We need a counterbalanced stacker that finds its own way by laser. It's for small warehouses and factories that buy one or two trucks from a forklift dealer's catalogue and have no automation staff, so anyone must also be able to walk it by hand, and the dealer's fitter has to service it. Many of their pallets and stillages have closed bottoms, so nothing but the forks can go under or beside the load. It carries 600 kg at a 500 mm load centre and lifts 3,020 mm. Pallets are 800 x 1,200 and 1,000 x 1,200, entered from the short side. The fork carriage has to be ISO 2328 class 2, 407 mm over the bars, so dealers can hang their own forks.

It must pass a door 2,400 high and 1,200 wide with the forks down. Keep it under 1,300 mm to the fork face, let the body turn within a 1,250 mm radius (forks not counted), and stay under 1,600 kg for upstairs floors. Floors are dry, level and indoors. I want at least 4 km/h on the long runs and a full load at the top in 30 seconds. It should work three hours between charges, with ten full-height lifts an hour and half the time spent driving. Our customers' chargers are 24 V, and the motors may total 4.2 kW. It'll be judged by ISO 3691-4 and, for tipping, ISO 22915-2.

We'd build 300 a year, and parts and labour should stay below 14,000 euros. Our shop cuts, folds, welds, machines and paints steel and aluminium. We have the usual suppliers for castings, forgings, extrusions, gears, plastics, rubber, springs, hydraulics and electronics.

## Design

**Balancing 600 kg without legs**

With nothing allowed under the load, the front wheels are the tipping edge. I put the fork face 119 mm ahead of the load axle, so the rated load pulls with 600 x 0.619 = 371 kg m. The empty truck has to answer that from behind the axle, within 1,300 mm of length and 1,600 kg.

The natural place for ballast is low in the middle, under the battery, but the lever there is only 0.33 m. Ballast of 475 kg behind the drive wheel, at about 0.79 m, gives 375 kg m; under the battery the same moment takes over 1,100 kg and breaks the mass limit. So the ballast goes to the very back, with two blocks under the rear step, and the battery sits amidships. I estimate 1,410 kg in all with its centre 420 mm behind the axle: 592 kg m against 371.

A cast-iron weight would need a pattern, would be some 8 % lighter in the same room, and would arrive as one lump. Sixteen flame-cut slabs, 80 mm thick and about 30 kg each, stack over four tie rods. They leave a round opening so that the drive lifts out past them.

**Three metres of lift under a 2.4 m door**

A single mast would need rails about 3.5 m tall. Two nested stages suffice: the inner mast rises 1,510 mm and a chain doubles it to 3,020 mm. Lowered, its top stands at 2,033 mm, which leaves room for the lidar to look over it, at 2,157 mm overall.

A person driving would want a clear view between the rails, and so two cylinders at the sides. This truck mostly drives itself, so one cylinder in the middle does. It carries load and carriage twice, and the inner mast once: 2 x (5.9 + 1.7) + 1.0 = 16 kN. On a 45 mm bore that is about 102 bar; the relief valve opens at 125. The 35 mm rod stands 1,550 mm out of its gland at full lift and, taken as pinned at both ends, buckles at 62 kN. An electric screw could do this too, but a bought power pack brings its own holding and lowering valves, and a hose burst valve costs little.

One leaf chain, 81 mm to the side of the cylinder, carries the carriage: 7.6 kN on a chain rated 89 kN. A second chain would balance it, at the price of another sheave, post and anchors. I keep one, for cost. Its offset gives 7.6 x 81 = 620 N m sideways, or 2 kN over the carriage rollers' 310 mm spacing, so every roller stud holds an adjustable bronze plug that slides on the rail's web.

Fore and aft, load and carriage put about 8 kN on each carriage roller, rated 45 kN. The rails are rolled S355 mast channel, 110 mm deep with 12 mm walls; an inner rail sees about 56 MPa. The outer mast hangs on eight M12 weld studs through the front wall. Drilled holes would break into the roller tracks. The payload pulls each upper stud with 5.9 x 0.76 / 0.58 / 4 = 1.9 kN.

Each fork is 100 x 40 mm alloy steel, bent hot and hardened. Half the load, 520 mm ahead of the shank's middle, gives 1,530 N m, or about 57 MPa in the shank's full section. The forks are 1,317 mm long, with a sensor in each tip, so they reach 117 mm past a 1,200 mm pallet. Pallets can't be set down tight back to back; the buyer has yet to say whether that will do or the forks must be shorter.

**One wheel that drives, steers and brakes**

Driven and braked load wheels would stop the truck best, since most of the laden weight stands on them. They would also need two gearboxes beside the mast. The cost aim decides for a single steered drive wheel 675 mm behind the axle, and this choice has a price.

The 1.6 kW motor gives 5 N m; through 28:1 and after losses the wheel gets 133 N m, or 1,157 N at its 115 mm radius. Rolling at 2 % of 2,010 kg takes 394 N. Top speed is 4.5 km/h. To turn the wheel on the spot, empty, needs about 0.6 x 8,600 N x 19 mm = 100 N m; the steering servo gives 230 through its planetary gearbox and the ring gear. A crossed roller bearing carries the unit. The bearing's seat and the servo's pilot are milled in one set-up, which fixes the gears' distance.

Laden, the drive wheel keeps (592 - 371) / 0.675 = 327 kg. Forks first, braking unloads it further, and I estimate only 0.65 m/s². From 4.5 km/h that is a skid of 1.2 m. So a safety relay holds forks-first travel to 0.3 m/s in automatic and 0.6 m/s by hand. Long runs go with the forks trailing, where the rear scanner looks ahead.

The load wheels take 840 kg each on polyurethane tyres rated 1,200. Each turns on two 6206 bearings on a stub axle, whose 30 mm journal sees about 126 MPa at its shoulder, notch not counted. The corner is drawn sharp, so its radius and fatigue are still to be worked out.

**Making 300 a year**

The chassis is laser-cut plate with rolled corners, welded. Roller pins and axles are turned. Thin covers are cut from sheet steel, and folded or rolled where their shape needs it. The rear hood is vacuum-formed ABS, because one raised tool is cheap and its slope frees it. The turret cover and tiller shells need screw bosses inside, which forming can't give, so they are injection-moulded in plain two-plate moulds, with draft and no slides. Motors, gearboxes, valves, battery and sensors are bought.

The pressure hose bends at 93 mm where 85 is allowed. The carriage's lead runs over the chain's own sheave, the drive motor's cables hang in a slack loop, and the tiller's cable passes through its hollow spindle.

Assembly starts with the welded chassis, load wheels, step blocks and bumper. The drive is lowered onto two bearers, then come electric panels and ballast. The finished mast slides between the wheel cheeks with 4 mm a side. Power pack, deck with tiller, sensor head, battery and covers follow. For service, a cover in the far side opens the way to the manual lowering screw and relief valve, and the drive comes up and out once the deck and the electric panels are off.

**Against the brief**

- Payload and lift: 2 x 1,510 = 3,020 mm, met. 600 kg at 500 mm stays open until the ballast gives tipping its margin.
- Nothing but forks under or beside the load: the load wheels end 14 mm behind the fork face, met.
- Carriage: 407 mm over the bars, met. Both pallets fit forks 572 mm over the outsides, met. But an evenly loaded 1,200 mm pallet has its centre at 600 mm, so it may weigh only 371 / 0.719 = 516 kg, and the data plate on the near side says so. A plate won't stop a heavier one, so the controller stops the lift above 516 kg, and allows 660 only when a 500 mm load centre has been entered for that load. Whether 516 kg is enough for such pallets is a question to the buyer, not yet answered.
- Door: 2,157 high and 1,046 wide over the safety edge, met.
- Length to the fork face: 1,162 mm, met.
- Turning radius: the edge's rear corner sweeps √(387² + 907²) + 136 = 1,122 mm, met with the tiller upright.
- Mass: 1,410 kg by my sum, and so on the data plate. That meets 1,600, but the ballast still to be added for tipping comes on top; the first truck must be weighed, and the plate corrected to match.
- Speed: 4.5 km/h, met with the forks trailing only. Forks first it creeps.
- Lift time: about 24 s laden at 128 mm/s, to be tested.
- Three hours: lifting takes about 9 Ah an hour, driving 15 and electronics 10, so about 100 of 150 Ah; to be tested.
- Power: 24 V, and 1.6 + 2.2 + 0.4 = 4.2 kW, met. That the customers' chargers fit isn't shown: they must suit a lithium iron phosphate battery and close the socket's pilot contact, so their types have to be asked for.
- Tipping: missed, for want of a margin in travel. I estimate 6.3 % raised against the 4 % asked, but 18 % in travel against 18 %. That has no margin and must be tested, as must tipping sideways. More ballast at the back has to give a margin, within the 190 kg still free; the slabs fill their room, so the body must grow rearward, where the turning radius leaves 128 mm. The ballast also makes the empty truck easier to tip sideways and loads the drive wheel, which bears 592 / 0.675 = 877 kg of its rated 1,120, so its mass must be worked out for all three.
- ISO 3691-4: missed with the forks first, the rest to be assessed. No safety scanner or camera looks past the forks; the speed limit, tip sensors and pallet flap have to carry that case. They don't protect everyone in the way, so a safety-rated sensor must watch ahead of forks and load and stop the truck through the safety relay, except on the last stretch to a pallet or its place, which would trip it and must be kept clear of people. Where it can see past a load has to be worked out, and it adds cost.
- Driving by hand: the tiller is there, but safe walking isn't shown. At 70°, the lowest it drives at, its grips stand only about 0.1 m behind the safety edge, so its length must be worked out afresh to keep feet clear.
- Laser guidance and service: lidar, computer and service cover are drawn; trials must show that buyers without automation staff can set the truck up, and that a dealer's fitter can service it.
- Cost: not costed; parts and labour must be summed against the 14,000 euros before release. The single drive, single chain, plate ballast and formed hood serve it.

The model below still lacks the extra ballast with its longer body, the sensor ahead of the forks, a tiller long enough to keep feet clear, and the radius at the stub axles' shoulder. All four hold up its release.

design.py (build123d, millimetres) builds the pieces and their assembly, and ends with product, the parts list, where each made piece names the folder of its shop programs. Its other words: bodies: what moves as one, the first standing still; joins: how the copies of a body hold; joints: a tree, each at 0 in the pose drawn; stops: copies that meet at the end of a range; loops: pins that close a linkage; couples: gears, screws, belts and cables; rolls: how it runs on the floor; springs: their two ends; cables: drawn only; order: each copy with the way it comes from, and how far; show: about six seconds of the product at work; along: threaded on before the wire is fixed; carries: the load of its use; yearly: how many are made in a year; spec: the ratings, loads, sizes and flows of such a product; drives: what moves each axis; tools: tool points with their payload. Part 1 of 6:

FILE: design.py
"""Laser-guided counterbalanced stacker: 600 kg at 500 mm, lift 3020 mm.

x runs across the truck, y toward its rear, z up. The datum lies on the floor under the middle of the load axle.
Plates of the weldments start at their own face, and take their outlines from that datum.
"""

import functools
import math

from build123d import *


# Body
BODY_X, BODY_FRONT, BODY_REAR = 421, 142, 895
CORNER_Y, CORNER_ANGLE, CORNER_R = 785, 30, 72
SILL, SHOULDER, DECK, DECK_SLOPE = 47, 732, 797, 30
WALL, FLOOR_T, COVER_T, SHEET_T, SEAM = 8, 12, 3, 2, 1
EDGE_BREAK, FINGER_HOLE = 0.3, 25  # on the cut edges that a hand meets, and in holes above this size
INSIDE_X, INSIDE_Y, FLOOR_TOP, UNDER_DECK = BODY_X - WALL, BODY_FRONT + WALL, SILL + FLOOR_T, DECK - COVER_T
DOOR_Y, DOOR_Z = (160, 500), 451
VENT_L, VENT_H, VENT_Z = 212, 13, (520, 570, 620)
BLUE_Y, BLUE_Z = 524, 268
HOOD_Y, HOOD_SLOT, HOOD_HOLE = 622, 104, 7
BUTTONS = [(201, 420), (229, 420)]
BEZEL_Y, BEZEL_Z, BEZEL_SCREWS = (186, 244), (392, 440), [(y, 400) for y, _ in BUTTONS]
KEY_SWITCH = (215, 420)  # in the far side
DATA_Y, DATA_Z, DATA_T = (280, 400), (330, 410), 1  # the data plate, on the near side
HATCH_Y, HATCH_Z, HATCH_LAP = (255, 475), (195, 425), 20  # a cover in the far side, over the way to the power pack's valves
HATCH_SCREWS = [(y + u * HATCH_LAP / 2, z + v * HATCH_LAP / 2) for y, u in zip(HATCH_Y, (1, -1)) for z, v in zip(HATCH_Z, (1, -1))]
STOP_BUTTON, STOP_COLLAR, SOCKET, SOCKET_D = (-315, 560), 25, (190, 770), 70
BULKHEAD_Y, BULKHEAD_T = 500, 6
BULKHEAD_HOLES, GROMMET_D = [(-150, 440), (150, 440), (0, 745), (-322, 484), (-306, 160)], 56
LEDGE_X, LEDGE_W, LEDGE_T = 353, 60, 10
LID_LEDGE = (460, 25, 8)
LID_SCREW_X = 200
STILE_W, STILE_T, STILE_X, STILE_SCREWS = 40, 6, 150, (50, 410)
TRAY_X, TRAY_Y, TRAY_T, TRAY_WINDOW = 382, (195, 465), 6, (500, 190)
TRAY_SCREWS = [(s * 368, y) for s in (1, -1) for y in (225, 425)]
FILLER_X, FILLER_D = 330, 24
DOOR_SCREW_X, DOOR_SCREW_Y = 399, (-130, 0, 130)
DOOR_MIDDLE = sum(DOOR_Y) / 2

# Rear guard and bumper
STEP_X, STEP_Y, STEP_Z, STEP_R, STEP_T = 494, (729, 1013), (106, 154), 100, 4
SCANNER_Y, SCANNER_PITCH, SCANNER_LEAD = 968, (78, 42), (20, 125)
BUMPER_X, BUMPER_Y, BUMPER_Z, BUMPER_R, BUMPER_H, BUMPER_T = 499, (292, 1019), 58, 112, 32, 8
EDGE_T, EDGE_LEAD = 24, (262, 75)
ARM_W, ARM_T, ARM_Y = 25, 10, 315
FOOT_SIZE, FOOT_PITCH = (72, 22, 6), 50

# Load wheels
WHEEL_D, WHEEL_W, CORE_D, CAP_T, CAP_BOSS, CAP_PCD = 210, 85, 135, 4, 68, 85
WHEEL_X = 320
AXLE_Z, CORE_X = WHEEL_D / 2, WHEEL_X + 2
CORE_W = WHEEL_X + WHEEL_W - CAP_T - CORE_X
CHEEK_T = 15
GUARD_AT, GUARD_R, GUARD_W, GUARD_ARC = (11, 81), 145, 102, (29, 130)
BEARING = (30, 62, 16)  # 6206
WHEEL_SPAN = 56  # from the inner bearing to the outer
JOURNAL, BEARING_SEAT, CLIP_GROOVE, CLIP_T = 30.01, 61.97, 28.6, 1.5  # k6, N7 and the DIN 471 groove
SLIDING_JOURNAL = 29.97  # f7

# Mast
STROKE = 1510
RAIL_DEPTH, RAIL_WALL = 110, 12
OUTER_X, OUTER_W, OUTER_Y, OUTER_TOP = 298, 45, 24, 2021
MAST_PLAY, MAST_PLATE_X = 4, 290  # on each side the rails clear the wheel cheeks as welded and coated, and the mast plates their root seams
CHEEK_X = OUTER_X + MAST_PLAY
CHEEK_FACE = CHEEK_X + CHEEK_T
INNER_X, INNER_W, INNER_Y, INNER_Z, STRIP_W, TOP_BAR_T = 228, 32, 21, (70, 2025), 20, 8
OUTER_BACK, INNER_BACK, INNER_MOUTH = OUTER_Y + RAIL_DEPTH, INNER_Y + RAIL_DEPTH, INNER_X - INNER_W
OUTER_TRACK, INNER_TRACK = OUTER_Y + RAIL_DEPTH / 2, INNER_Y + RAIL_DEPTH / 2
ROLLER_D, ROLLER_W, ROLLER_RING, STUD_ROOT = 85.2, 18, 13.5, 25
WEB_GAP, ROLLER_CHAMFER = 3, 2  # a roller runs clear of the web, and of a 4 mm fillet in its corner
THRUST_HEAD, THRUST_STEM, THRUST_SCREW, SIDE_PLAY = (44, 6), (16, 12), 16, 0.3
ROLLER_LEAN = (RAIL_DEPTH - 2 * RAIL_WALL - ROLLER_D) / 2  # the load leans each roller on one flange
LOW_ROLLER_Z, TOP_ROLLER_Z = 120, 1975
TOP_PIN_PCD, TOP_PIN_LOBE, TOP_PIN_T, TOP_PIN_BOSS = 60, 10, 6, (24, 4)
MAST_FOOT_T, MAST_PLATE_H, MAST_PLATE_Z = 20, 150, (SILL, 630)
MAST_BOLT_X, MAST_BOLT_Z, MAST_BOLT_L = 272, (45, 120), 25
YOKE_Y, YOKE_Z, EAR_Z, EAR_T, LIFTING_EYE = 220, (1890, 2010), (1636, 1755), 12, (162, 32)
DUCT_SIZE, DUCT_Z, DUCT_WALL = (40, 50), (822, 1619), 3
DUCT_AT = (DUCT_SIZE[0] / 2 - OUTER_X, OUTER_BACK + DUCT_SIZE[1] / 2)
CROSSHEAD_Z, CROSSHEAD_T, CROSSHEAD_Y = 1740, 40, (110, 174)
LOW_TIE = (10, 70)
STAY_Z, STAY_T, STAY_SCREW_X, CAP_SCREW_X = 1655, 20, (-134, -50, 20, 110), 42
HEIGHT_ENCODER, BOTTOM_LIMIT, TOP_LIMIT = (95, 165), (-22, 150), (22, 126)
WIRE_OUTLET, WIRE_WELL = 15, (14, 25)  # the draw-wire leaves ahead of its encoder's middle, and its end fitting lies in a well in the crosshead
DRAW_WIRE = (HEIGHT_ENCODER[0], HEIGHT_ENCODER[1] - WIRE_OUTLET)
SWITCH_L, SWITCH_GAP = 70, 2  # each proximity switch meets its target at half its range

# Lift cylinder and chain
RAM_Y, BARREL_D, BARREL_BORE, ROD_D, COLLAR_D, GLAND_TOP = INNER_TRACK, 55, 45, 35, 60, 1700
RAM_Z, RAM_FOOT_H, RAM_SPIGOT = SILL + MAST_FOOT_T, 39, 8
PORT_Z, PORT_FACE, PORT_FLAT, PORT_SEAL_T = 88, 25, 26, 1.5
SEAL_PLATE_T, SEAL_GROOVE, PISTON_H, ROD_SEAT = 4, 8, 32, 5
PISTON_Z = RAM_Z + RAM_FOOT_H + RAM_SPIGOT + SEAL_PLATE_T
GLAND_Z, ROD_Z = PISTON_Z + PISTON_H + STROKE, PISTON_Z + PISTON_H - ROD_SEAT
COLLAR_Z, COLLAR_H, GLAND_THREAD, VENT_AT = GLAND_Z - 26, 56, 50, 15
SEAL_CLEAR = 48  # the free lip of the piston seal passes this bore
CHAIN_X, CHAIN_W, CHAIN_D, CHAIN_R = -81, 42, 13, 45
ANCHOR_RISE, ANCHOR_THREAD, ANCHOR_H = 43, 100, 30  # each anchor takes up 35: together 3.4 % of the chain
ANCHOR_D, ANCHOR_NUT_H, ANCHOR_PIN = 16, 14.8, (4, 6)  # a jam nut locks the load nut, and a split pin near the thread's end keeps both on
SHEAVE_Y, SHEAVE_Z, SHEAVE_D, SHEAVE_W, SHEAVE_X, POST_T, POST_R = 142, 1925, 108, 60, -116, 40, 48
SHEAVE_BEARING, SHEAVE_ROOT, SHEAVE_GAP = (40, 68, 38), 48, 2
SHEAVE_SEAT = CHAIN_X - SHEAVE_X - SHEAVE_BEARING[2] / 2  # the bearing lies right under the chain
SHEAVE_PLAY = 0.2  # the washer seats on the pin, and leaves the bearing free
LEAD_X, LEAD_D, LEAD_GLAND = -109, 7, (-116, SHEAVE_Y + CHAIN_R)  # the carriage's lead runs over the sheave beside the chain

# Carriage and forks; the bars are ISO 2328 class 2, with a lip of 16 x 13 whose flank is square
BAR_X, BAR_Y, BAR_T, BAR_H, BAR_Z, LIP = 290, -79, 30, (90, 100), (93, 400), (16, 13)
BAR_BACK, BAR_TOP = BAR_Y + BAR_T, BAR_Z[1] + BAR_H[1]
NOTCH_W, NOTCH_PITCH, NOTCHES = 12.4, 59, 9
CARRIAGE_CHEEK_X, CARRIAGE_ROLLER_Z = 178, (135, 445)
CARRIAGE_CHEEK_Z, HOOK_RELIEF = (95, 498), 17  # the forks' lower hooks slide past under the cheeks' cut corners
WEB_X, WEB_T = 60, 15
BRACKET_Z, BRACKET_T, JUNCTION = 160, 20, (-125, 5)
FORK_W, FORK_T, FORK_R, FORK_Z, FORK_TOP, FORK_L, FORK_X = 100, 40, 50, 15, 537, 1317, 4 * NOTCH_PITCH
FORK_FACE = BAR_Y - FORK_T
TIP_L, TIP_R, TIP_POCKET, TIP_SLOT = 90, 24, (50, 70, 26), [(-18, 62), (-53, 78)]
HOOK, HOOK_STEP, HOOK_PLAY, LOCK_Y = (80, 32, 35), (17, 12), 2, 9.5
WIRE_COVER, WIRE_GROOVE, WIRE_SCREWS, WIRE_RISE = (8, 25, 1170), 6, (45, 405, 765, 1125), 40
REST_X, REST_Y, REST_W, REST_T, REST_R = 410, -90, 45, 8, 16
REST_TOP, REST_RAIL, REST_KNEE, REST_FOOT, REST_BARS, REST_SCREW_Z = 967, 655, 403, 275, (81, 243), (135, 445)
FLAP_W, FLAP_T, FLAP_TUBE, FLAP_Z, FLAP_ANGLE, FLAP_WING = 104, 3, (17.2, 3.2), (365, 322, 122, 68), 20, 40
FLAP_PIVOT, FLAP_SCREW, FLAP_GAP, FLAP_SENSOR_X = (BAR_Y + FLAP_TUBE[0] / 2, 350), 52, 33, 34
FLAP_SWING = 10  # at 8.8 degrees the flap lies flush with the shanks, which then take the pallet
FLAP_FREE = 44  # its spring's free length
FLAP_SWITCH_GAP = 18  # at rest; 4.3 with a pallet against the shanks, and 2.5 at the flap's stop
FLAP_BUSH, FLAP_FLANGE, FLAP_PLAY = (8, 12, 12), (16, 2), 0.5
FLAP_TUBE_L = 2 * (WEB_X - FLAP_PLAY - FLAP_FLANGE[1])
KEEPER, KEEPER_Z, KEEPER_PITCH = (18, 3, 52), 340, 40

# Sensor head and display
HEAD_X, HEAD_REAR, HEAD_Z, HEAD_R = 380, 365, (1714, 2005), 95
HEAD_BOLTS = [(s * x, z) for s in (1, -1) for x, z in ((200, 1950), (170, 1735))]
HEAD_LEAD, TAB, TAB_HOLE, TAB_X = (-253, 1731), (30, 5, 30), 17, 250
SPEAKER, SPEAKER_SIZE, LAMP, LAMP_SIZE, SERVICE, EARTH = (303, 1853), (84, 80), (251, 1765), (42, 72), (301, 1771), (332, 1735)
PLINTH_X, PLINTH_REAR, PLINTH_TOP, LIDAR_Y, HEIGHT = 99, 380, 2097, 309, 2157
CAMERA_ARM, CAMERA_Z, CAMERA_TILT, MOUNT_T = (64, 102, 40), 2078, 6, 4
WING_AT, WING_SIZE, WING_TILT = (356, 2064), (100, 56), 33
DISPLAY_X, DISPLAY_Z, DISPLAY_DEPTH, DISPLAY_SCREW_Z, DISPLAY_LEAD = (-474, -302), (1368, 1612), 148, 51, 1575
COMPUTER_Z, COMPUTER_RAIL = 1835, (20, 6)
ANTENNAS, ANTENNA, ANTENNA_STUD = [(s * 220, 280) for s in (1, -1)], (54, 15), (12, 12)  # on the head's roof, one on each side of the plinth and under the lidar's plane

# Ballast and drive
STEER_Y, DRIVE_D, DRIVE_W, DRIVE_ROOM = 675, 230, 75, 324
SLAB_T, SLABS, SLAB_X, BALLAST_Y, BALLAST_GAP, SLAB_WING = 80, 8, 28, 726, 4, (270, 680)
BALLAST_TOP = FLOOR_TOP + SLABS * SLAB_T
TIE_RODS = [(s * x, y) for s in (1, -1) for x, y in ((350, 765), (190, 840))]
BLOCK_T, BLOCK_X, BLOCK_GAP, BLOCK_SCREWS = 40, 56, 2, (70, 170)
BEARER_X, BEARER_T, BEARER_Y, BEARER_POST = 235, 25, (BULKHEAD_Y + BULKHEAD_T, BALLAST_Y - BALLAST_GAP), 40
BEARER_SCREW_Y, BEARER_DOWEL_Y, PILLAR_Y = 530, 590, 700
PLATE_Z, PLATE_T, PLATE_RECESS, PLATE_LOBE, SERVO_PILOT = 362, 25, 5, 150, 70
PLATE_FOOT = PLATE_Z - PLATE_RECESS
PLATE_TOP = PLATE_FOOT + PLATE_T
PLATE_EYES = [(-170, 590), (170, 700)]
SLEW, SLEW_PITCH, SLEW_INNER_PCD, SLEW_OUTER_PCD = (115, 240, 28), 178, 139, 217
MODULE, RING_TEETH, PINION_TEETH, BACKLASH, RING_W, RING_HUB = 2.5, 123, 20, 0.15, 25, 5
RING_Z, PINION_X = PLATE_Z - SLEW[2] - RING_HUB - RING_W, -MODULE * (RING_TEETH + PINION_TEETH) / 2
GEARBOX_PCD, WHEEL_PCD, LAYSHAFT_X, HELICAL_RATIO, BEVEL_RATIO = 88, 80, 72, 3.5, 8
MOTOR_D, MOTOR_H, BRAKE_H, BRAKE_PCD, SERVO_PITCH = 150, 208, 48.4, 112, 72
LUG_R, LUG_D, LUG_L, STEER_STOP = 132, 16, 45, 93
PACK_Y, PACK_SCREWS = 330, (80, 170)
BATTERY_SIZE, BATTERY_Y, BATTERY_SCREWS = (560, 250, 260), 330, (586, 160)

# Electrics: the middle (x, z) and the case (wide, high, deep) of each unit
PANEL_X, PANEL_Z, PANEL_T, PANEL_SCREWS = (80, 405), (545, 768), 8, [(95, 560), (95, 755), (393, 625), (372, 755)]
PANEL_FACE = BULKHEAD_Y + BULKHEAD_T + PANEL_T
INVERTER, STEERING_DRIVE = ((-290, 650), (156, 140, 60)), ((-150, 650), (50, 120, 60))
CONVERTER, SAFETY_RELAY = ((135, 660), (30, 110, 50)), ((200, 660), (45, 100, 70))
FUSE, MAIN_CONTACTOR = ((-355, 680), (36, 70, 70)), ((-355, 570), (60, 90, 70))  # beside the battery, under its lid
BRANCH_FUSE, PUMP_CONTACTOR = ((-340, 385), (36, 70, 60)), ((-340, 265), MAIN_CONTACTOR[1])  # behind the rear cover
COMPUTER = ((0, COMPUTER_Z), (190, 100, 55))
BOARD_AT, BOARD_SIZE, BOARD_T, STANDOFF = (315, 660), (140, 100), 1.6, 10
BOARD_HOLES = [(x, s * y) for s in (1, -1) for x, y in ((-65, 45), (0, 28), (65, 45))]

# Tiller
DECK_PLATE_T, PILLAR_AF, NECK_FLANGE = 10, 30, 8
DECK_PLATE_Z = UNDER_DECK - DECK_PLATE_T
DECK_LEDGE, DECK_LEDGE_X = (60, 30, 8), 300
STRIP_SCREWS = [(s * 250, y) for s in (1, -1) for y in (530, 595)]
HOOD_SCREWS = [(s * x, y) for s in (1, -1) for x, y in ((250, 650), (120, 825))]
NECK_D, NECK_Z, NECK_PCD = 100, (745, 824), 120
SWIVEL_STOP_R, STOP_PIN_D, STOP_GROOVE, STOP_GROOVE_ENDS = 41, 12, (13, 6), (0.7, 179.3)
TURRET_D, TURRET_Z, TURRET_T, TURRET_RIM, TURRET_X = 240, 826, 8, 858, 56
TURRET_TOP = TURRET_Z + TURRET_T
TURRET_PAD, TURRET_PAD_TOP, TURRET_BLEND = (92, (52, 102), 14), 935, 6
TURRET_SCREWS = [(s * x, y) for s in (1, -1) for x, y in ((76, 15), (22, -75))]
COLUMN, COLUMN_WALL, COLUMN_Z, HINGE, TILLER_SWING = (70, 50), 3, (878, 1150), (803, 893), 80
HINGE_CHEEK_X, LEVER_R, LEVER_X, LEVER_T, GAS_SPRING_L = 36.2, 30, 25, 6, 150
LEVER_EYE = (HINGE[0] + LEVER_R * math.sin(math.radians(TILLER_SWING / 2)), HINGE[1] - LEVER_R * math.cos(math.radians(TILLER_SWING / 2)))
LUG_EYE = (LEVER_EYE[0] - GAS_SPRING_L + 1, LEVER_EYE[1])
BRAKE_SWITCH, CAM_R, CAM_ARC = (LEVER_X + LEVER_T / 2, 796), 39, (15, 45)  # by hand, the truck drives only with the tiller between about 15 and 70 degrees
LOW_STOP_Y, LOW_STOP_T = 838, 8
HANDLE_BEND, HANDLE_TILT, HANDLE_T, SHELL_T = 1135, 20, 5, 3
HANDLE_RIB_X, HANDLE_RIB_T, HANDLE_RIB_TOP = 30, 4, 135
LOOP_D, LOOP_WALL, LOOP_R, LOOP_PATH = 25, 2.5, 38, [(42, 0, 8), (108, 0, 24), (203, -18, 45), (196, 0, 144), (25, 0, 199)]
SHELL_SCREWS = [(s * x, z) for s in (1, -1) for x, z in ((70, 44), (58, 112))]
WING_Y, SPINE_BACK, SHELL_TOP, SHELL_SEAM, DRAFT = (-48, 22), 24, 217, -22, 3
SPINE_BLEND, TONGUE, TONGUE_DEPTH = 4, [(11, 22, 10), (24, 118, 6)], 0.5
KEY_PAD, GAUGE, GAUGE_Z, THROTTLE, PADDLE_X, PADDLE_W, CAP_WALL = (65, 84), (54, 14), 134, (-41, 187), 46, 36, 2.5
THROTTLE_SWING, BELLY_TRAVEL = 30, 3

PITCH = {3: 0.5, 4: 0.7, 5: 0.8, 6: 1, 8: 1.25, 10: 1.5, 12: 1.75, 16: 2, 24: 3}
CLEAR = {3: 3.4, 4: 4.5, 5: 5.5, 6: 6.6, 8: 9, 10: 11, 12: 13.5, 16: 18}
RIGHT, LEFT, REAR, FRONT, UP, DOWN = (1, 0, 0), (-1, 0, 0), (0, 1, 0), (0, -1, 0), (0, 0, 1), (0, 0, -1)
ON_BASE, CUT, SIDES = (Align.CENTER, Align.CENTER, Align.MIN), Mode.SUBTRACT, (1, -1)


# ---------------------------------------------------------------- Sketches and features
def sin(a):
    return math.sin(math.radians(a))


def cos(a):
    return math.cos(math.radians(a))


def tan(a):
    return math.tan(math.radians(a))


def ring_of(pcd, count, start=0, about=(0, 0)):
    return [(about[0] + pcd / 2 * cos(start + 360 * k / count), about[1] + pcd / 2 * sin(start + 360 * k / count)) for k in range(count)]


def grid_of(pitch, about=(0, 0)):
    return [(about[0] + u * pitch[0] / 2, about[1] + v * pitch[1] / 2) for u in SIDES[:1 + bool(pitch[0])] for v in SIDES[:1 + bool(pitch[1])]]


def seat(point, way=UP):
    """A place whose z points along way."""
    return Plane(origin=point, x_dir=REAR if abs(Vector(way).X) > 0.99 else None if Vector(way).X else RIGHT, z_dir=way).location


def outline(*corners):
    """A face through corners (u, v), or (u, v, radius) where one is rounded."""
    with BuildSketch() as sketch:
        with BuildLine():
            Polyline(*[c[:2] for c in corners], close=True)
        make_face()
        for u, v, radius in (c for c in corners if len(c) > 2 and c[2]):
            fillet(sketch.vertices().sort_by_distance((u, v, 0))[0], radius)
    face = sketch.face()
    return face if face.normal_at().Z > 0 else -face


def both_halves(*half):
    return [*half, *[(-c[0], *c[1:]) for c in reversed(half)]]


def bent(thickness, *line):
    """The section of a bent sheet whose metal lies left of the line; a corner's third number is the inside radius."""
    points = [Vector(*c[:2]) for c in line]
    ways = [(b - a).normalized() for a, b in zip(points, points[1:])]
    near, far = [], []
    for corner, point, before, after in zip(line, points, [ways[0], *ways], [*ways, ways[-1]]):
        across = Vector(0, 0, 1).cross(before + after).normalized()
        other = point + across * thickness / across.dot(Vector(0, 0, 1).cross(before))
        radius, leftward = corner[2] if len(corner) > 2 else 0, before.cross(after).Z > 0
        near.append((point.X, point.Y, radius and radius + thickness * leftward))
        far.append((other.X, other.Y, radius and radius + thickness * (not leftward)))
    return outline(*near, *reversed(far))


def holes(d, places):
    with Locations(*places):
        Circle(d / 2, mode=CUT)


def block(x, y, z, mode=Mode.ADD):
    """A box between limits; one number stands for a width about 0."""
    x, y, z = (sorted(s) if isinstance(s, tuple) else (-s / 2, s / 2) for s in (x, y, z))
    with Locations((sum(x) / 2, sum(y) / 2, sum(z) / 2)):
        Box(x[1] - x[0], y[1] - y[0], z[1] - z[0], mode=mode)


def post(d, length, start=(0, 0, 0), way=UP, mode=Mode.ADD):
    with Locations(seat(start, way)):
        Cylinder(d / 2, length, align=ON_BASE, mode=mode)


def drill(d, depth, start=(0, 0, 0), way=UP):
    post(d, depth, start, way, CUT)


def turn(*profile, mode=Mode.ADD):
    """Revolves (diameter, z) corners about z."""
    revolve(Plane.XZ * outline(*[(c[0] / 2, *c[1:]) for c in profile]), Axis.Z, mode=mode)


def tap(d, depth, start, way, pitch=None):
    """A blind tapped hole, with its core hole three pitches deeper."""
    pitch = pitch or PITCH[d]
    core, bottom = round(d - pitch + 0.001, 1), depth + 3 * pitch
    with BuildPart() as hole:
        turn((0, 0), (d, 0), (d, depth), (core, depth), (core, bottom), (0, bottom + core / 2 * tan(31)))
    add(hole.part.moved(seat(start, way)), mode=CUT)


def countersink(d, thickness, start, way):
    """The hole of a countersunk screw, from the face that its head lies flush with."""
    with Locations(seat(start, -Vector(way))):
        CounterSinkHole(CLEAR[d] / 2, 1.125 * d, thickness, 90)


def plate(thickness, corners, *hole_sets, plane=Plane.XY):
    """A flat piece from its outline and its sets of holes, each (diameter, places)."""
    with BuildPart() as piece:
        with BuildSketch(plane):
            add(outline(*corners))
            for d, places in hole_sets:
                holes(d, places)
        extrude(amount=thickness)
    return piece.part


def deburred(blank, thickness):
    """A piece with its cut edges broken on both sides; those that run through its thickness, and those of small holes, stay."""
    with BuildPart() as piece:
        add(blank)
        normals = {}
        for face in piece.faces():
            for edge in face.edges():
                small_hole = edge.is_closed and edge.length < math.pi * FINGER_HOLE
                if not small_hole and abs(edge.length - thickness) > 0.01:
                    normals.setdefault(edge, []).append(face.normal_at(edge @ 0.5))
        chamfer([edge for edge, ways in normals.items() if abs(ways[0].dot(ways[-1])) < 0.01], EDGE_BREAK)
    return piece.part


def oblong(u, v, radius=0):
    u, v = (s if isinstance(s, tuple) else (-s / 2, s / 2) for s in (u, v))
    return [(u[0], v[0], radius), (u[1], v[0], radius), (u[1], v[1], radius), (u[0], v[1], radius)]


def bar(x, y, z, *bores):
    """A sawn bar between limits, with holes (diameter, depth, start, way)."""
    with BuildPart() as piece:
        block(x, y, z)
        for bore in bores:
            drill(*bore)
    return piece.part


def turned(*profile):
    with BuildPart() as piece:
        turn(*profile)
    return piece.part


def tube(outside, inside, length):
    return turned((inside, 0), (outside, 0), (outside, length), (inside, length))


def channel(height):
    """A mast rail's section: its back lies on x = 0, and it opens toward -x."""
    half = RAIL_DEPTH / 2
    return outline((0, -half), (0, half), (-height, half), (-height, half - RAIL_WALL), (-RAIL_WALL, half - RAIL_WALL), (-RAIL_WALL, RAIL_WALL - half), (-height, RAIL_WALL - half), (-height, -half))


def shrunk(face, by):
    return Face(face.outer_wire().offset_2d(-by)) if by else face


def moulded(plan, parting, crown, radius, wall=0, draft=DRAFT):
    """A solid that rises with draft from its plan on the parting plane to a crown, which is drawn in YZ; with wall, the room inside it."""
    with BuildPart(mode=Mode.PRIVATE) as form:
        extrude(parting * shrunk(plan, wall), 120, parting.z_dir, taper=draft)
        extrude(Plane.YZ * shrunk(crown, wall), 200, both=True, mode=Mode.INTERSECT)
        edges = [edge for face in form.faces() if face.normal_at().dot(parting.z_dir) > 0.3 for edge in face.edges()]
        fillet([edge for edge in edges if edges.count(edge) == 1], radius - wall)
    return form.part


def cone(d, length, start, way, draft=1, mode=Mode.ADD):
    """A boss or a well that is d across at start, and widens with its draft."""
    with Locations(seat(start, way)):
        Cone(d / 2, d / 2 + length * tan(draft), length, align=ON_BASE, mode=mode)


def window(plan, plane, depth):
    """An opening that the core forms, narrowing from the plane."""
    extrude(plane * plan, depth, plane.z_dir, taper=1.5, mode=CUT)


def folded_box(width, length, depth):
    """Four walls folded down from a top on z = 0, with a relief at each corner."""
    edge = 2 * SHEET_T + 1
    for across, along, plane in ((width, length, Plane.XZ), (length, width, Plane.YZ)):
        section = bent(SHEET_T, (across / 2, -depth), (across / 2, 0, SHEET_T), (-across / 2, 0, SHEET_T), (-across / 2, -depth))
        extrude(plane * section, along / 2 - edge, both=True)
    block(width, length - 2 * SHEET_T - 0.6, (-edge - 1, -depth))
    block(width - 2 * SHEET_T - 0.6, length, (-edge - 1, -depth))
    block(width - 2 * SHEET_T, length - 2 * SHEET_T, (-edge - 1, -depth), CUT)


def body_side(inset):
    """The two rear corners of the body's plan on the +x side, so far inside the skin."""
    corner_x = BODY_X - (BODY_REAR - CORNER_Y) / tan(CORNER_ANGLE)
    return [(BODY_X - inset, CORNER_Y - inset * tan(45 - CORNER_ANGLE / 2), CORNER_R - inset), (corner_x - inset * tan(CORNER_ANGLE / 2), BODY_REAR - inset, CORNER_R - inset)]


def body_plan(inset, front):
    return both_halves((BODY_X - inset, front), *body_side(inset))


def skin(thickness):
    """The same corners as bends of a sheet in the body's skin."""
    return [(x, y, r - thickness) for x, y, r in body_side(0)]


DECK_X = BODY_X - (DECK - SHOULDER) * tan(DECK_SLOPE)
CORNER_WAY = Vector(sin(CORNER_ANGLE), cos(CORNER_ANGLE), 0)
BUMPER_CENTRE = Vector(BUMPER_X - BUMPER_R, BUMPER_Y[1] - BUMPER_R, BUMPER_Z)
CORNER_GAP = (BUMPER_CENTRE - Vector(BODY_X, CORNER_Y, BUMPER_Z)).dot(CORNER_WAY)
CORNER_FOOT = BUMPER_CENTRE - CORNER_WAY * CORNER_GAP
SIDE_ARM_L = BUMPER_X - BUMPER_T - BODY_X - FOOT_SIZE[2]
CORNER_ARM_L = CORNER_GAP + math.sqrt((BUMPER_R - BUMPER_T) ** 2 - (ARM_W / 2) ** 2) - FOOT_SIZE[2]
MAST_BOLTS = [(s * MAST_BOLT_X, z + dz) for z in MAST_PLATE_Z for dz in MAST_BOLT_Z for s in SIDES]
BLOCK_Z = STEP_Z[1] - STEP_T - BLOCK_T


def block_screws(z):
    """Places on the slanted corner of the body's skin."""
    return [Vector(BODY_X - run * cos(CORNER_ANGLE), CORNER_Y + run * sin(CORNER_ANGLE), z) for run in BLOCK_SCREWS]


def bumper_feet(side):
    """Where the bumper's side arm and corner arm stand on the body; z points outward."""
    return [Plane(origin=(side * BODY_X, ARM_Y, BUMPER_Z), x_dir=(0, side, 0), z_dir=(side, 0, 0)).location,
            Plane(origin=(side * CORNER_FOOT.X, CORNER_FOOT.Y, BUMPER_Z), x_dir=(-CORNER_WAY.Y, side * CORNER_WAY.X, 0), z_dir=(side * CORNER_WAY.X, CORNER_WAY.Y, 0)).location]


def ears(unit):
    """The screw holes of an electric unit, about its middle."""
    wide, high, _ = unit[1]
    return grid_of((wide + 12, high - 20))


def ears_at(unit):
    return [(unit[0][0] + u, unit[0][1] + v) for u, v in ears(unit)]


# ---------------------------------------------------------------- Chassis
def floor_blank():
    return plate(FLOOR_T, body_plan(WALL, INSIDE_Y), (DRIVE_ROOM, [(0, STEER_Y)]), (16, TIE_RODS), (8, grid_of(PACK_SCREWS, (0, PACK_Y))))


def make_floor():
    return deburred(floor_blank(), FLOOR_T)


def side_plate(side):
    with BuildPart() as piece:
        extrude(Plane.XY.offset(SILL) * bent(WALL, (BODY_X, INSIDE_Y), *skin(WALL), (0, BODY_REAR)), SHOULDER - SILL)
        block(2 * BODY_X, DOOR_Y, (DOOR_Z, SHOULDER), CUT)
        block(2 * BODY_X, (BLUE_Y, BODY_REAR), (BLUE_Z, SHOULDER), CUT)
        for foot in bumper_feet(1):
            with Locations(*[foot * Pos(u, v, -WALL) for u, v in grid_of((FOOT_PITCH, 0))]):
                Cylinder(3, WALL, align=ON_BASE, mode=CUT)
        for point in block_screws(BLOCK_Z + BLOCK_T / 2):
            countersink(8, WALL, point - CORNER_WAY * WALL, CORNER_WAY)
        for y, z in BUTTONS if side > 0 else [KEY_SWITCH]:
            drill(19.5, WALL, (BODY_X, y, z), LEFT)
        if side > 0:
            for d, (y, z) in [(12, EDGE_LEAD), *[(4, p) for p in BEZEL_SCREWS]]:
                drill(d, WALL, (BODY_X, y, z), LEFT)
            drill(14, WALL, (SCANNER_LEAD[0], BODY_REAR, SCANNER_LEAD[1]), FRONT)
        else:
            with BuildSketch(Plane.YZ.offset(INSIDE_X)):
                add(outline(*oblong(*[(low + HATCH_LAP, high - HATCH_LAP) for low, high in (HATCH_Y, HATCH_Z)], 15)))
                with Locations(*HATCH_SCREWS):
                    Circle(3)
            extrude(amount=WALL, mode=CUT)
            mirror(about=Plane.YZ, mode=Mode.REPLACE)
    return piece.part


def make_near_side():
    return deburred(side_plate(1), WALL)


def make_far_side():
    return deburred(side_plate(-1), WALL)


def make_button_bezel():
    return plate(SHEET_T, oblong(BEZEL_Y, BEZEL_Z, 3), (19.5, BUTTONS), (CLEAR[4], BEZEL_SCREWS), plane=Plane.YZ)


def make_data_plate():  # printed with 600 kg at 500 mm, 516 kg at 600 mm, and the truck's own 1410 kg
    return plate(DATA_T, oblong(DATA_Y, DATA_Z, 3), plane=Plane.YZ)


def make_service_cover():  # with it off, a hand reaches the manual lowering screw and the relief valve from beside the truck
    return plate(SHEET_T, oblong(HATCH_Y, HATCH_Z, 8), (CLEAR[6], HATCH_SCREWS), plane=Plane.YZ)


def front_wall_blank():
    edge = both_halves((BODY_X, SILL), (BODY_X, SHOULDER), (DECK_X, DECK, 6))
    return plate(WALL, edge, (15, MAST_BOLTS), (40, [(0, PORT_Z)]), plane=Plane.XZ)


def make_front_wall():
    return deburred(front_wall_blank(), WALL)


def make_bulkhead():
    edge = both_halves((INSIDE_X, FLOOR_TOP), (INSIDE_X, SHOULDER), (DECK_X - 6, UNDER_DECK - 1))
    units = [p for unit in (FUSE, MAIN_CONTACTOR, BRANCH_FUSE, PUMP_CONTACTOR) for p in ears_at(unit)]
    return plate(BULKHEAD_T, edge, (GROMMET_D, BULKHEAD_HOLES), (5, units), (6, both_halves(*PANEL_SCREWS)), plane=Plane.XZ)


def make_rib():  # carries the wheel cheek's and the mast's moment into the floor
    edge = [(INSIDE_Y, FLOOR_TOP), (BULKHEAD_Y - 30, FLOOR_TOP), (BULKHEAD_Y - 30, 110), (280, 200, 80), (190, 440, 80), (190, 780), (INSIDE_Y, 780)]
    return plate(CHEEK_T, edge, plane=Plane.YZ)


def make_wheel_cheek():
    with BuildPart() as cheek:
        with BuildSketch(Plane.YZ):
            with Locations(GUARD_AT):
                Circle(GUARD_R)
            add(outline(*oblong((0, BODY_FRONT), (SILL, 200))))
            add(outline(*oblong((-38, BODY_FRONT), (SILL, 240), 6)), mode=Mode.INTERSECT)
            holes(40, [(0, AXLE_Z)])
        extrude(amount=CHEEK_T)
    return cheek.part


def make_wheel_guard():
    with BuildPart() as guard:
        with BuildSketch(Plane.YZ):
            Circle(GUARD_R)
            Circle(GUARD_R - WALL, mode=CUT)
            add(outline((0, 0), *[(3 * GUARD_R * cos(a), 3 * GUARD_R * sin(a)) for a in GUARD_ARC]), mode=Mode.INTERSECT)
        extrude(amount=GUARD_W)
    return guard.part


def make_guard_foot():
    return bar((0, BODY_X - CHEEK_FACE), (-20, 0), (0, 100))


def make_stub_axle():  # z = 0 is the cheek's face
    root, collar = 3 - CHEEK_T, CORE_X - CHEEK_FACE
    clip = collar + WHEEL_SPAN + BEARING[2]
    return turned((0, root), (38.8, root), (39.8, root + 0.5), (39.8, 0), (44, 0), (44, collar), (JOURNAL, collar), (JOURNAL, clip),
                  (CLIP_GROOVE, clip), (CLIP_GROOVE, clip + 1.6), (JOURNAL, clip + 1.6), (JOURNAL, clip + 3.2), (JOURNAL - 1.2, clip + 3.8), (0, clip + 3.8))


def make_drive_bearer():  # the drive plate rests on two of these; gears and wheel nuts are reached through the window
    (front, back), middle = BEARER_Y, BEARER_T / 2
    with BuildPart() as bearer:
        with BuildSketch(Plane.YZ):
            add(outline(*oblong(BEARER_Y, (FLOOR_TOP, PLATE_FOOT))))
            add(outline(*oblong((front + BEARER_POST, back - BEARER_POST), (FLOOR_TOP + BEARER_POST, PLATE_FOOT - BEARER_POST), 25)), mode=CUT)
        extrude(amount=BEARER_T)
        for y in (BEARER_SCREW_Y, PILLAR_Y):
            tap(12, 25, (middle, y, PLATE_FOOT), DOWN)
        drill(9.98, BEARER_POST, (middle, BEARER_DOWEL_Y, PLATE_FOOT), DOWN)
    return bearer.part


def make_deck_ledge():
    return bar(*DECK_LEDGE[:2], (-DECK_LEDGE[2], 0), (8, DECK_LEDGE[2], (0, 0, 0), DOWN))


def make_tray_ledge():
    places = [p for p in TRAY_SCREWS if p[0] > 0] + [(DOOR_SCREW_X, DOOR_MIDDLE + y) for y in DOOR_SCREW_Y]
    return plate(LEDGE_T, oblong((LEDGE_X, LEDGE_X + LEDGE_W), (INSIDE_Y, BULKHEAD_Y)), (6, places))


def make_lid_ledge():
    return bar(*LID_LEDGE[:2], (-LID_LEDGE[2], 0), *[(6, LID_LEDGE[2], (s * LID_SCREW_X, 0, 0), DOWN) for s in SIDES])


def make_cover_stile():
    return bar(STILE_W, (-STILE_T, 0), (0, SHOULDER - BLUE_Z - 4), *[(6, STILE_T, (0, 0, z), FRONT) for z in STILE_SCREWS])


def step_plate_blank():
    with BuildPart() as step:
        with BuildSketch():
            add(outline(*both_halves((STEP_X, STEP_Y[0], 2 * STEP_T), (STEP_X, STEP_Y[1], STEP_R))))
            add(outline(*body_plan(0, BLUE_Y)), mode=CUT)
            holes(CLEAR[5], grid_of(SCANNER_PITCH, (0, SCANNER_Y)))
        extrude(amount=STEP_T)
    return step.part


def make_step_plate():
    return deburred(step_plate_blank(), STEP_T)


def step_skirt_blank():
    with BuildPart() as skirt:
        extrude(bent(STEP_T, *both_halves((BODY_X, STEP_Y[0]), (STEP_X, STEP_Y[0], STEP_T), (STEP_X, STEP_Y[1], STEP_R - STEP_T))), STEP_Z[1] - STEP_Z[0] - STEP_T)
    return skirt.part


def make_step_skirt():
    return deburred(step_skirt_blank(), STEP_T)


def bent_tube(d, wall, radius, corners, mode=Mode.ADD):
    with BuildLine(mode=Mode.PRIVATE) as path:
        FilletPolyline(*corners, radius=radius)
    line = path.wire()
    with BuildSketch(Plane(origin=line @ 0, z_dir=line % 0)) as section:
        Circle(d / 2)
        if wall:
            Circle(d / 2 - wall, mode=CUT)
    sweep(section.sketch, line, mode=mode)


def make_bumper():  # the band that carries the safety edge
    with BuildPart() as bumper:
        extrude(bent(BUMPER_T, *both_halves((BUMPER_X, BUMPER_Y[0]), (BUMPER_X, BUMPER_Y[1], BUMPER_R - BUMPER_T))), BUMPER_H / 2, both=True)
    return bumper.part


def make_bumper_foot():
    return plate(FOOT_SIZE[2], oblong(*FOOT_SIZE[:2], 4), (CLEAR[6], grid_of((FOOT_PITCH, 0))))


def make_side_arm():
    return bar(ARM_W, ARM_T, (0, SIDE_ARM_L))


def make_corner_arm():
    return bar(ARM_W, ARM_T, (0, CORNER_ARM_L))


# ---------------------------------------------------------------- Load wheels
def make_wheel_core():
    seat_d, deep = BEARING_SEAT, BEARING[2]
    with BuildPart() as core:
        turn((seat_d + 1.6, 0), (CORE_D - 3, 0), (CORE_D, 1.5), (CORE_D, CORE_W - 1), (CORE_D - 2, CORE_W), (seat_d + 1.6, CORE_W), (seat_d, CORE_W - 0.8), (seat_d, WHEEL_SPAN),
             (54, WHEEL_SPAN), (54, deep), (seat_d, deep), (seat_d, 0.8))
        for x, y in ring_of(CAP_PCD, 4, 39):
            tap(6, 12, (x, y, CORE_W), DOWN)
    return core.part


def make_bearing_spacer():  # between two inner rings: it passes the press's force on, past the balls
    long, bore = WHEEL_SPAN - BEARING[2], BEARING[0] + 0.2
    return turned((bore + 2.4, 0), (38, 0), (39, 0.5), (39, long - 0.5), (38, long), (bore + 2.4, long), (bore, long - 1.2), (bore, 1.2))


def make_hub_cap():
    with BuildPart() as cap:
        turn((0, -2.5), (BEARING[1] - 1.2, -2.5), (BEARING[1] - 0.2, -2), (BEARING[1] - 0.2, 0), (CORE_D - 1, 0), (CORE_D - 1, CAP_T - 0.5), (CORE_D - 2, CAP_T), (CAP_BOSS, CAP_T),
             (CAP_BOSS, CAP_T + 2), (CAP_BOSS - 3, CAP_T + 3.5), (0, CAP_T + 3.5))
        for x, y in ring_of(CAP_PCD, 4, 39):
            drill(CLEAR[6], CAP_T, (x, y, 0))
    return cap.part


# ---------------------------------------------------------------- Covers
def deck_section():
    top = (DECK_X, DECK, 5)
    lip = (BODY_X - 2 * tan(DECK_SLOPE), SHOULDER + 2)
    return Plane.XZ * bent(COVER_T, *both_halves(lip, top))


LID_SCREWS = [(s * LID_SCREW_X, y) for y in (INSIDE_Y + LID_LEDGE[1] / 2, BULKHEAD_Y - LID_LEDGE[1] / 2) for s in SIDES]


def battery_lid_blank():
    with BuildPart() as lid:
        extrude(Pos(0, INSIDE_Y + SEAM) * deck_section(), BULKHEAD_Y - INSIDE_Y - 2 * SEAM, dir=REAR)
        with BuildSketch(Plane.XY.offset(UNDER_DECK)):
            with Locations(*LID_SCREWS):
                Circle(CLEAR[6] / 2)
            with Locations((0, 455)):
                SlotOverall(110, 28)  # finger hold
            with Locations((DUCT_AT[0], INSIDE_Y)):
                RectangleRounded(DUCT_SIZE[0], 84, 6)  # the mast's harness leaves here
        extrude(amount=COVER_T, mode=CUT)
    return lid.part


def make_battery_lid():
    return deburred(battery_lid_blank(), COVER_T)


def deck_strip_blank():
    with BuildPart() as strip:
        extrude(Pos(0, BULKHEAD_Y + 2 * SEAM) * deck_section(), HOOD_Y - BULKHEAD_Y - 4 * SEAM, dir=REAR)
        for x, y in STRIP_SCREWS:
            drill(CLEAR[6], COVER_T, (x, y, UNDER_DECK))
        drill(22.3, COVER_T, (*STOP_BUTTON, UNDER_DECK))
    return strip.part


def make_deck_strip():
    return deburred(deck_strip_blank(), COVER_T)


def hood_form(wall, skirt=0):
    """The rear top cover as a solid, so far inside its skin."""
    inset = wall / cos(DECK_SLOPE) - skirt * tan(DECK_SLOPE)
    with BuildPart() as form:
        extrude(Plane.XY.offset(SHOULDER - skirt) * outline(*body_plan(inset, HOOD_Y - 70)), DECK - SHOULDER - wall + skirt, taper=DECK_SLOPE)
        fillet(form.edges().group_by(Axis.Z)[-1], 10 - wall)
    return form.part


def make_hood():
    with BuildPart() as hood:
        add(hood_form(0))
        add(hood_form(COVER_T), mode=CUT)
        block(3 * BODY_X, (0, HOOD_Y), (0, DECK), CUT)
        with BuildSketch(Plane.XY.offset(UNDER_DECK - 1)):
            with Locations((0, STEER_Y - NECK_D / 2)):
                SlotCenterToCenter(NECK_D, HOOD_SLOT, rotation=90)
            with Locations(SOCKET):
                Circle(SOCKET_D / 2)
            with Locations(*HOOD_SCREWS):
                Circle(HOOD_HOLE / 2)
        extrude(amount=COVER_T + 1, mode=CUT)
    return hood.part


BLUE_SCREWS = [(s * STILE_X, BLUE_Z + z) for s in SIDES for z in STILE_SCREWS]


def rear_cover_blank():
    with BuildPart() as cover:
        extrude(Plane.XY.offset(BLUE_Z + SEAM) * bent(SHEET_T, *both_halves((BODY_X, BLUE_Y + SEAM), *skin(SHEET_T))), SHOULDER - BLUE_Z - 3 * SEAM)
        for x, z in BLUE_SCREWS:
            drill(7, SHEET_T, (x, BODY_REAR, z), FRONT)
    return cover.part


def make_rear_cover():
    return deburred(rear_cover_blank(), SHEET_T)


def side_panel_blank():
    """Its face lies on x = 0, its foot on z = 0."""
    high = SHOULDER - DOOR_Z - SEAM
    with BuildPart() as panel:
        extrude(Plane.XZ * bent(COVER_T, (-34, 0), (0, 0, COVER_T), (0, high, COVER_T), (-15, high)), (DOOR_Y[1] - DOOR_Y[0]) / 2 - SEAM, both=True)
        with BuildSketch(Plane.YZ):
            with Locations(*[(0, z - DOOR_Z) for z in VENT_Z]):
                RectangleRounded(VENT_L, VENT_H, 4)
        extrude(amount=-COVER_T, mode=CUT)
        for y in DOOR_SCREW_Y:
            drill(CLEAR[6], COVER_T, (DOOR_SCREW_X - BODY_X, y, 0))
    return panel.part


def make_side_panel():
    return deburred(side_panel_blank(), COVER_T)


def make_battery_tray():  # with the battery unplugged and lifted out, the power pack's hose and leads are reached through its window
    with BuildPart() as tray:
        with BuildSketch():
            add(outline(*oblong(2 * TRAY_X, TRAY_Y, 6)))
            with Locations((0, BATTERY_Y)):
                RectangleRounded(*TRAY_WINDOW, 20, mode=CUT)
            holes(CLEAR[6], TRAY_SCREWS)
            holes(6, grid_of(BATTERY_SCREWS, (0, BATTERY_Y)))
            holes(FILLER_D, [(FILLER_X, PACK_Y)])
        extrude(amount=TRAY_T)
    return tray.part


def panel_edge(side):
    inner, outer = (side * x for x in PANEL_X)
    return [(inner, PANEL_Z[0], 5), (outer, PANEL_Z[0], 5), (outer, SHOULDER, 5), (outer - side * 22, PANEL_Z[1], 5), (inner, PANEL_Z[1], 5)]


def make_power_panel():
    screws = [(-x, z) for x, z in PANEL_SCREWS]
    return plate(PANEL_T, panel_edge(-1), (CLEAR[6], screws), (5, ears_at(INVERTER) + ears_at(STEERING_DRIVE)), plane=Plane.XZ)

def make_control_panel():
    return plate(PANEL_T, panel_edge(1), (CLEAR[6], PANEL_SCREWS), (5, ears_at(CONVERTER) + ears_at(SAFETY_RELAY)), (3, [(BOARD_AT[0] + x, BOARD_AT[1] + z) for x, z in BOARD_HOLES]), plane=Plane.XZ)


def make_vehicle_board():
    return plate(BOARD_T, oblong(*BOARD_SIZE), (3.2, BOARD_HOLES))


# ---------------------------------------------------------------- Outer mast
def outer_rail(side):
    with BuildPart() as rail:
        extrude(channel(OUTER_W), OUTER_TOP - SILL)
        pin = (INNER_TRACK + ROLLER_LEAN - OUTER_TRACK, TOP_ROLLER_Z - SILL)
        for d, (y, z) in [(40, pin), *[(8, p) for p in ring_of(TOP_PIN_PCD, 3, -90, pin)]]:
            drill(d, RAIL_WALL, (0, y, z), LEFT)
        if side < 0:
            mirror(about=Plane.YZ, mode=Mode.REPLACE)
    return rail.part


def make_near_rail():
    return deburred(outer_rail(1), OUTER_TOP - SILL)


def make_far_rail():
    return deburred(outer_rail(-1), OUTER_TOP - SILL)


def mast_foot_blank():
    web, mouth, front, back = OUTER_X - RAIL_WALL, OUTER_X - OUTER_W, OUTER_Y + RAIL_WALL, OUTER_BACK - RAIL_WALL
    return plate(MAST_FOOT_T, both_halves((web, front), (web, back), (mouth, back), (mouth, OUTER_BACK)), (30.5, [(0, RAM_Y)]))


def make_mast_foot():
    return deburred(mast_foot_blank(), MAST_FOOT_T)


def make_mast_plate():  # the mast bolts are welded onto it, so that no hole breaks into the rollers' track
    return plate(WALL, oblong(2 * MAST_PLATE_X, (0, MAST_PLATE_H), 4), (40, [(0, PORT_Z - SILL)]), plane=Plane.XZ)


def yoke_blank():
    with BuildPart() as yoke:
        extrude(bent(WALL, *both_halves((OUTER_X + WALL, OUTER_BACK - 14), (OUTER_X + WALL, YOKE_Y, 15))), YOKE_Z[1] - YOKE_Z[0])
        drill(LIFTING_EYE[1], 3 * OUTER_X, (-1.5 * OUTER_X, LIFTING_EYE[0], (YOKE_Z[1] - YOKE_Z[0]) / 2), RIGHT)
        for x, z in HEAD_BOLTS[::2]:
            drill(8, WALL, (x, YOKE_Y, z - YOKE_Z[0]), FRONT)
    return yoke.part


def make_yoke():
    return deburred(yoke_blank(), WALL)


def make_mast_ear():
    edge = [(41, EAR_Z[0], 28), (YOKE_Y, EAR_Z[0]), (YOKE_Y, EAR_Z[1]), (41, EAR_Z[1], 28)]
    return plate(EAR_T, edge, (LIFTING_EYE[1], [(LIFTING_EYE[0], 1712)]), plane=Plane.YZ)


def cross_plate_blank():
    return plate(EAR_T, oblong(2 * OUTER_X, EAR_Z), (8, HEAD_BOLTS[1::2]), (CLEAR[10], [(x, STAY_Z + STAY_T / 2) for x in STAY_SCREW_X]), (24, [HEAD_LEAD]), plane=Plane.XZ)


def make_cross_plate():
    return deburred(cross_plate_blank(), EAR_T)


def make_cable_duct():
    with BuildPart() as duct:
        with BuildSketch():
            RectangleRounded(*DUCT_SIZE, 2 * DUCT_WALL)
            RectangleRounded(*[s - 2 * DUCT_WALL for s in DUCT_SIZE], DUCT_WALL, mode=CUT)
        extrude(amount=DUCT_Z[1] - DUCT_Z[0])
        drill(16, DUCT_WALL, (-DUCT_SIZE[0] / 2, 0, DISPLAY_LEAD - DUCT_Z[0]), RIGHT)
    return duct.part


# From the face that a roller's pin stands on to the roller, and from there to the pin's end and to the thrust plug's face and foot
TOP_PIN_L, MAST_STUD_L, CARRIAGE_STUD_L = (web - WEB_GAP - ROLLER_W for web in (OUTER_X - INNER_X, OUTER_X - RAIL_WALL - INNER_X, INNER_X - RAIL_WALL - CARRIAGE_CHEEK_X - CHEEK_T))
PIN_END, THRUST_FACE = ROLLER_RING - 0.2, ROLLER_W + WEB_GAP - SIDE_PLAY
THRUST_FOOT = THRUST_FACE - THRUST_HEAD[1] - THRUST_STEM[1]
THRUST_BORE, THRUST_THREAD = 12.5, 28  # depths from the pin's end
TOP_PIN_SCREWS = ring_of(TOP_PIN_PCD, 3, 90)


def make_thrust_plug():  # it slides greased on the rail's web and keeps the roller on its pin; a set screw behind it, held by threadlocker, sets the side play
    (head, thick), stem, long = THRUST_HEAD, THRUST_STEM[0] - 0.15, THRUST_STEM[1]
    return turned((0, 0), (stem - 1.2, 0), (stem, 0.6), (stem, long), (head, long), (head, long + thick - 1), (head - 6, long + thick), (0, long + thick))


def roller_pin(blank):
    """Bores a pin for the thrust plug's stem, for its set screw, and for the key from behind."""
    box, bore = blank.bounding_box(), THRUST_STEM[0]
    back, floor, run_out = box.min.Z, box.max.Z - THRUST_BORE, box.max.Z - THRUST_THREAD
    way_in = [(10, run_out), (CLEAR[10], run_out - 0.5 * tan(31)), (CLEAR[10], back)] if run_out > back else [(10, back)]
    add(blank)
    turn((0, box.max.Z), (bore, box.max.Z), (bore, floor), (10, floor - (bore - 10) / 2 * tan(31)), *way_in, (0, back), mode=CUT)


def stud_blank(root_l, collar_l):
    """A roller's welded pin; z = 0 is the face that it stands on."""
    end = collar_l + PIN_END
    return turned((0, -root_l), (STUD_ROOT - 1.2, -root_l), (STUD_ROOT - 0.2, 0.5 - root_l), (STUD_ROOT - 0.2, 0), (40, 0), (40, collar_l), (JOURNAL, collar_l), (JOURNAL, end - 0.6), (JOURNAL - 1.2, end), (0, end))


def top_pin_blank():
    (boss, high), flange, end = TOP_PIN_BOSS, TOP_PIN_PCD + 2 * TOP_PIN_LOBE + 2, TOP_PIN_L + PIN_END
    return turned((0, -TOP_PIN_T - high), (boss - 2, -TOP_PIN_T - high), (boss, 1 - TOP_PIN_T - high), (boss, -TOP_PIN_T), (flange, -TOP_PIN_T), (flange, 0), (39.9, 0), (39.9, TOP_PIN_L - 0.5), (38.9, TOP_PIN_L),
                  (SLIDING_JOURNAL, TOP_PIN_L), (SLIDING_JOURNAL, end - 1), (SLIDING_JOURNAL - 2, end), (0, end))


def make_top_pin():  # it slides into the roller from outside
    with BuildPart() as pin:
        roller_pin(top_pin_blank())
        flange = outline(*[(x, y, TOP_PIN_LOBE) for x, y in ring_of(TOP_PIN_PCD + 4 * TOP_PIN_LOBE, 3, 90)])
        extrude(flange, 2 * TOP_PIN_L, both=True, mode=Mode.INTERSECT)
        for x, y in TOP_PIN_SCREWS:
            drill(CLEAR[8], TOP_PIN_T, (x, y, 0), DOWN)
    return pin.part


ENCODER_SCREWS = grid_of((74, 0), HEIGHT_ENCODER)


def make_stay():
    """Steadies the cylinder's head, and anchors the chain."""
    back = YOKE_Y - EAR_T
    with BuildPart() as stay:
        with BuildSketch():
            add(outline((-54, RAM_Y + 1), (54, RAM_Y + 1), (54, 128, 10), (145, 128, 10), (145, back), (-148, back), (-148, 160, 10), (-54, 160, 10)))
            holes(COLLAR_D, [(0, RAM_Y)])
            holes(CLEAR[16], [(CHAIN_X, SHEAVE_Y + CHAIN_R)])
            holes(16, [LEAD_GLAND])
            holes(12, [BOTTOM_LIMIT, TOP_LIMIT])
            holes(5, ENCODER_SCREWS)
        extrude(amount=STAY_T)
        for x in STAY_SCREW_X:
            tap(10, 20, (x, back, STAY_T / 2), FRONT)
        for side in SIDES:
            tap(8, 16, (side * CAP_SCREW_X, RAM_Y + 1, STAY_T / 2), REAR)
    return stay.part


def make_stay_cap():
    with BuildPart() as cap:
        with BuildSketch():
            add(outline(*both_halves((54, -1), (54, -22, 3), (32, -22, 3), (20, -40, 10))))
            Circle(COLLAR_D / 2, mode=CUT)
        extrude(amount=STAY_T)
        for side in SIDES:
            drill(CLEAR[8], 21, (side * CAP_SCREW_X, -22, STAY_T / 2), REAR)
    return cap.part


# ---------------------------------------------------------------- Inner mast
def inner_rail(side):
    with BuildPart() as rail:
        extrude(channel(INNER_W), INNER_Z[1] - INNER_Z[0])
        drill(STUD_ROOT, RAIL_WALL, (0, OUTER_TRACK + ROLLER_LEAN - INNER_TRACK, LOW_ROLLER_Z - INNER_Z[0]), LEFT)
        if side < 0:
            mirror(about=Plane.YZ, mode=Mode.REPLACE)
    return rail.part


def make_near_inner_rail():
    return inner_rail(1)


def make_far_inner_rail():
    return inner_rail(-1)


def make_track_strip():  # two on a rail's back make the track of the top roller; they are welded against a gauge bar, with a 4 mm fillet inside
    return bar(STRIP_W, RAIL_WALL, (0, INNER_Z[1] - INNER_Z[0]))


def top_bar_blank():
    return bar(2 * INNER_X, RAIL_DEPTH, (0, TOP_BAR_T))


def make_top_bar():
    return deburred(top_bar_blank(), 2 * INNER_X)


def make_low_tie():
    return plate(LOW_TIE[0], both_halves((20, 36, 12), (20, 0), (INNER_MOUTH, 0), (INNER_MOUTH, LOW_TIE[1])), plane=Plane.XZ)


def crosshead_blank():
    """Its ends lie on the backs of the inner rails, and the carriage's rollers pass them."""
    front, back = CROSSHEAD_Y
    edge = both_halves((30, RAM_Y - 30, 15), (45, front, 8), (INNER_MOUTH - 24, front, 8), (INNER_MOUTH - 6, INNER_BACK, 8), (INNER_X, INNER_BACK), (INNER_X, back, 15))
    with BuildPart() as crosshead:
        add(plate(CROSSHEAD_T, edge, (CLEAR[16], [(0, RAM_Y)])))
        tap(10, 23, (*BOTTOM_LIMIT, 0), UP)
        with Locations(seat((*DRAW_WIRE, 0), DOWN)):
            Hole(3, CROSSHEAD_T)
            Hole(WIRE_WELL[0] / 2, WIRE_WELL[1])
        with Locations((*DRAW_WIRE, WIRE_WELL[1])):  # the drill's point
            Cone(WIRE_WELL[0] / 2, 0, WIRE_WELL[0] / 2 * tan(31), align=ON_BASE, mode=CUT)
    return crosshead.part


def make_crosshead():
    return deburred(crosshead_blank(), CROSSHEAD_T)


def make_sheave_post():
    foot, land = CROSSHEAD_Z + CROSSHEAD_T - SHEAVE_Z, 7
    with BuildPart() as upright:
        with BuildSketch(Plane.YZ):
            Circle(POST_R)
            add(outline(*oblong((CROSSHEAD_Y[0] - SHEAVE_Y + land, CROSSHEAD_Y[1] - SHEAVE_Y - land), (foot, 0))))
            Circle(SHEAVE_ROOT / 2, mode=CUT)
        extrude(amount=POST_T)
    return upright.part


def make_sheave_pin():  # welded on both faces of the post
    root, journal, shoulder = SHEAVE_ROOT - 0.2, SHEAVE_BEARING[0] + 0.01, SHEAVE_GAP + SHEAVE_SEAT
    end = shoulder + SHEAVE_BEARING[2] + SHEAVE_PLAY
    with BuildPart() as pin:
        turn((0, 5 - POST_T), (root - 1, 5 - POST_T), (root, 5.5 - POST_T), (root, 0), (52, 0), (52, shoulder), (journal + 1.2, shoulder), (journal, shoulder + 0.6), (journal, end - 0.8), (journal - 1.6, end), (0, end))
        tap(10, 22, (0, 0, end), DOWN)
    return pin.part


def make_sheave():
    rim, seat_d = SHEAVE_D, SHEAVE_BEARING[1] - 0.03
    lead, chain = LEAD_X - SHEAVE_X, CHAIN_X - SHEAVE_X
    grooves = [(lead - 4, lead + 4, 2 * CHAIN_R - LEAD_D), (chain - CHAIN_W / 2, chain + CHAIN_W / 2, 2 * CHAIN_R - CHAIN_D)]
    tread = [p for a, b, d in grooves for p in ((rim, a), (d, a), (d, b), (rim, b))]
    return turned((64, 0), (rim - 2, 0), (rim, 1), *tread, (rim, SHEAVE_W - 1), (rim - 2, SHEAVE_W), (seat_d + 1.6, SHEAVE_W), (seat_d, SHEAVE_W - 0.8), (seat_d, SHEAVE_SEAT), (62, SHEAVE_SEAT), (62, 1))


def mast_stud_blank():
    return stud_blank(RAIL_WALL - 3, MAST_STUD_L)
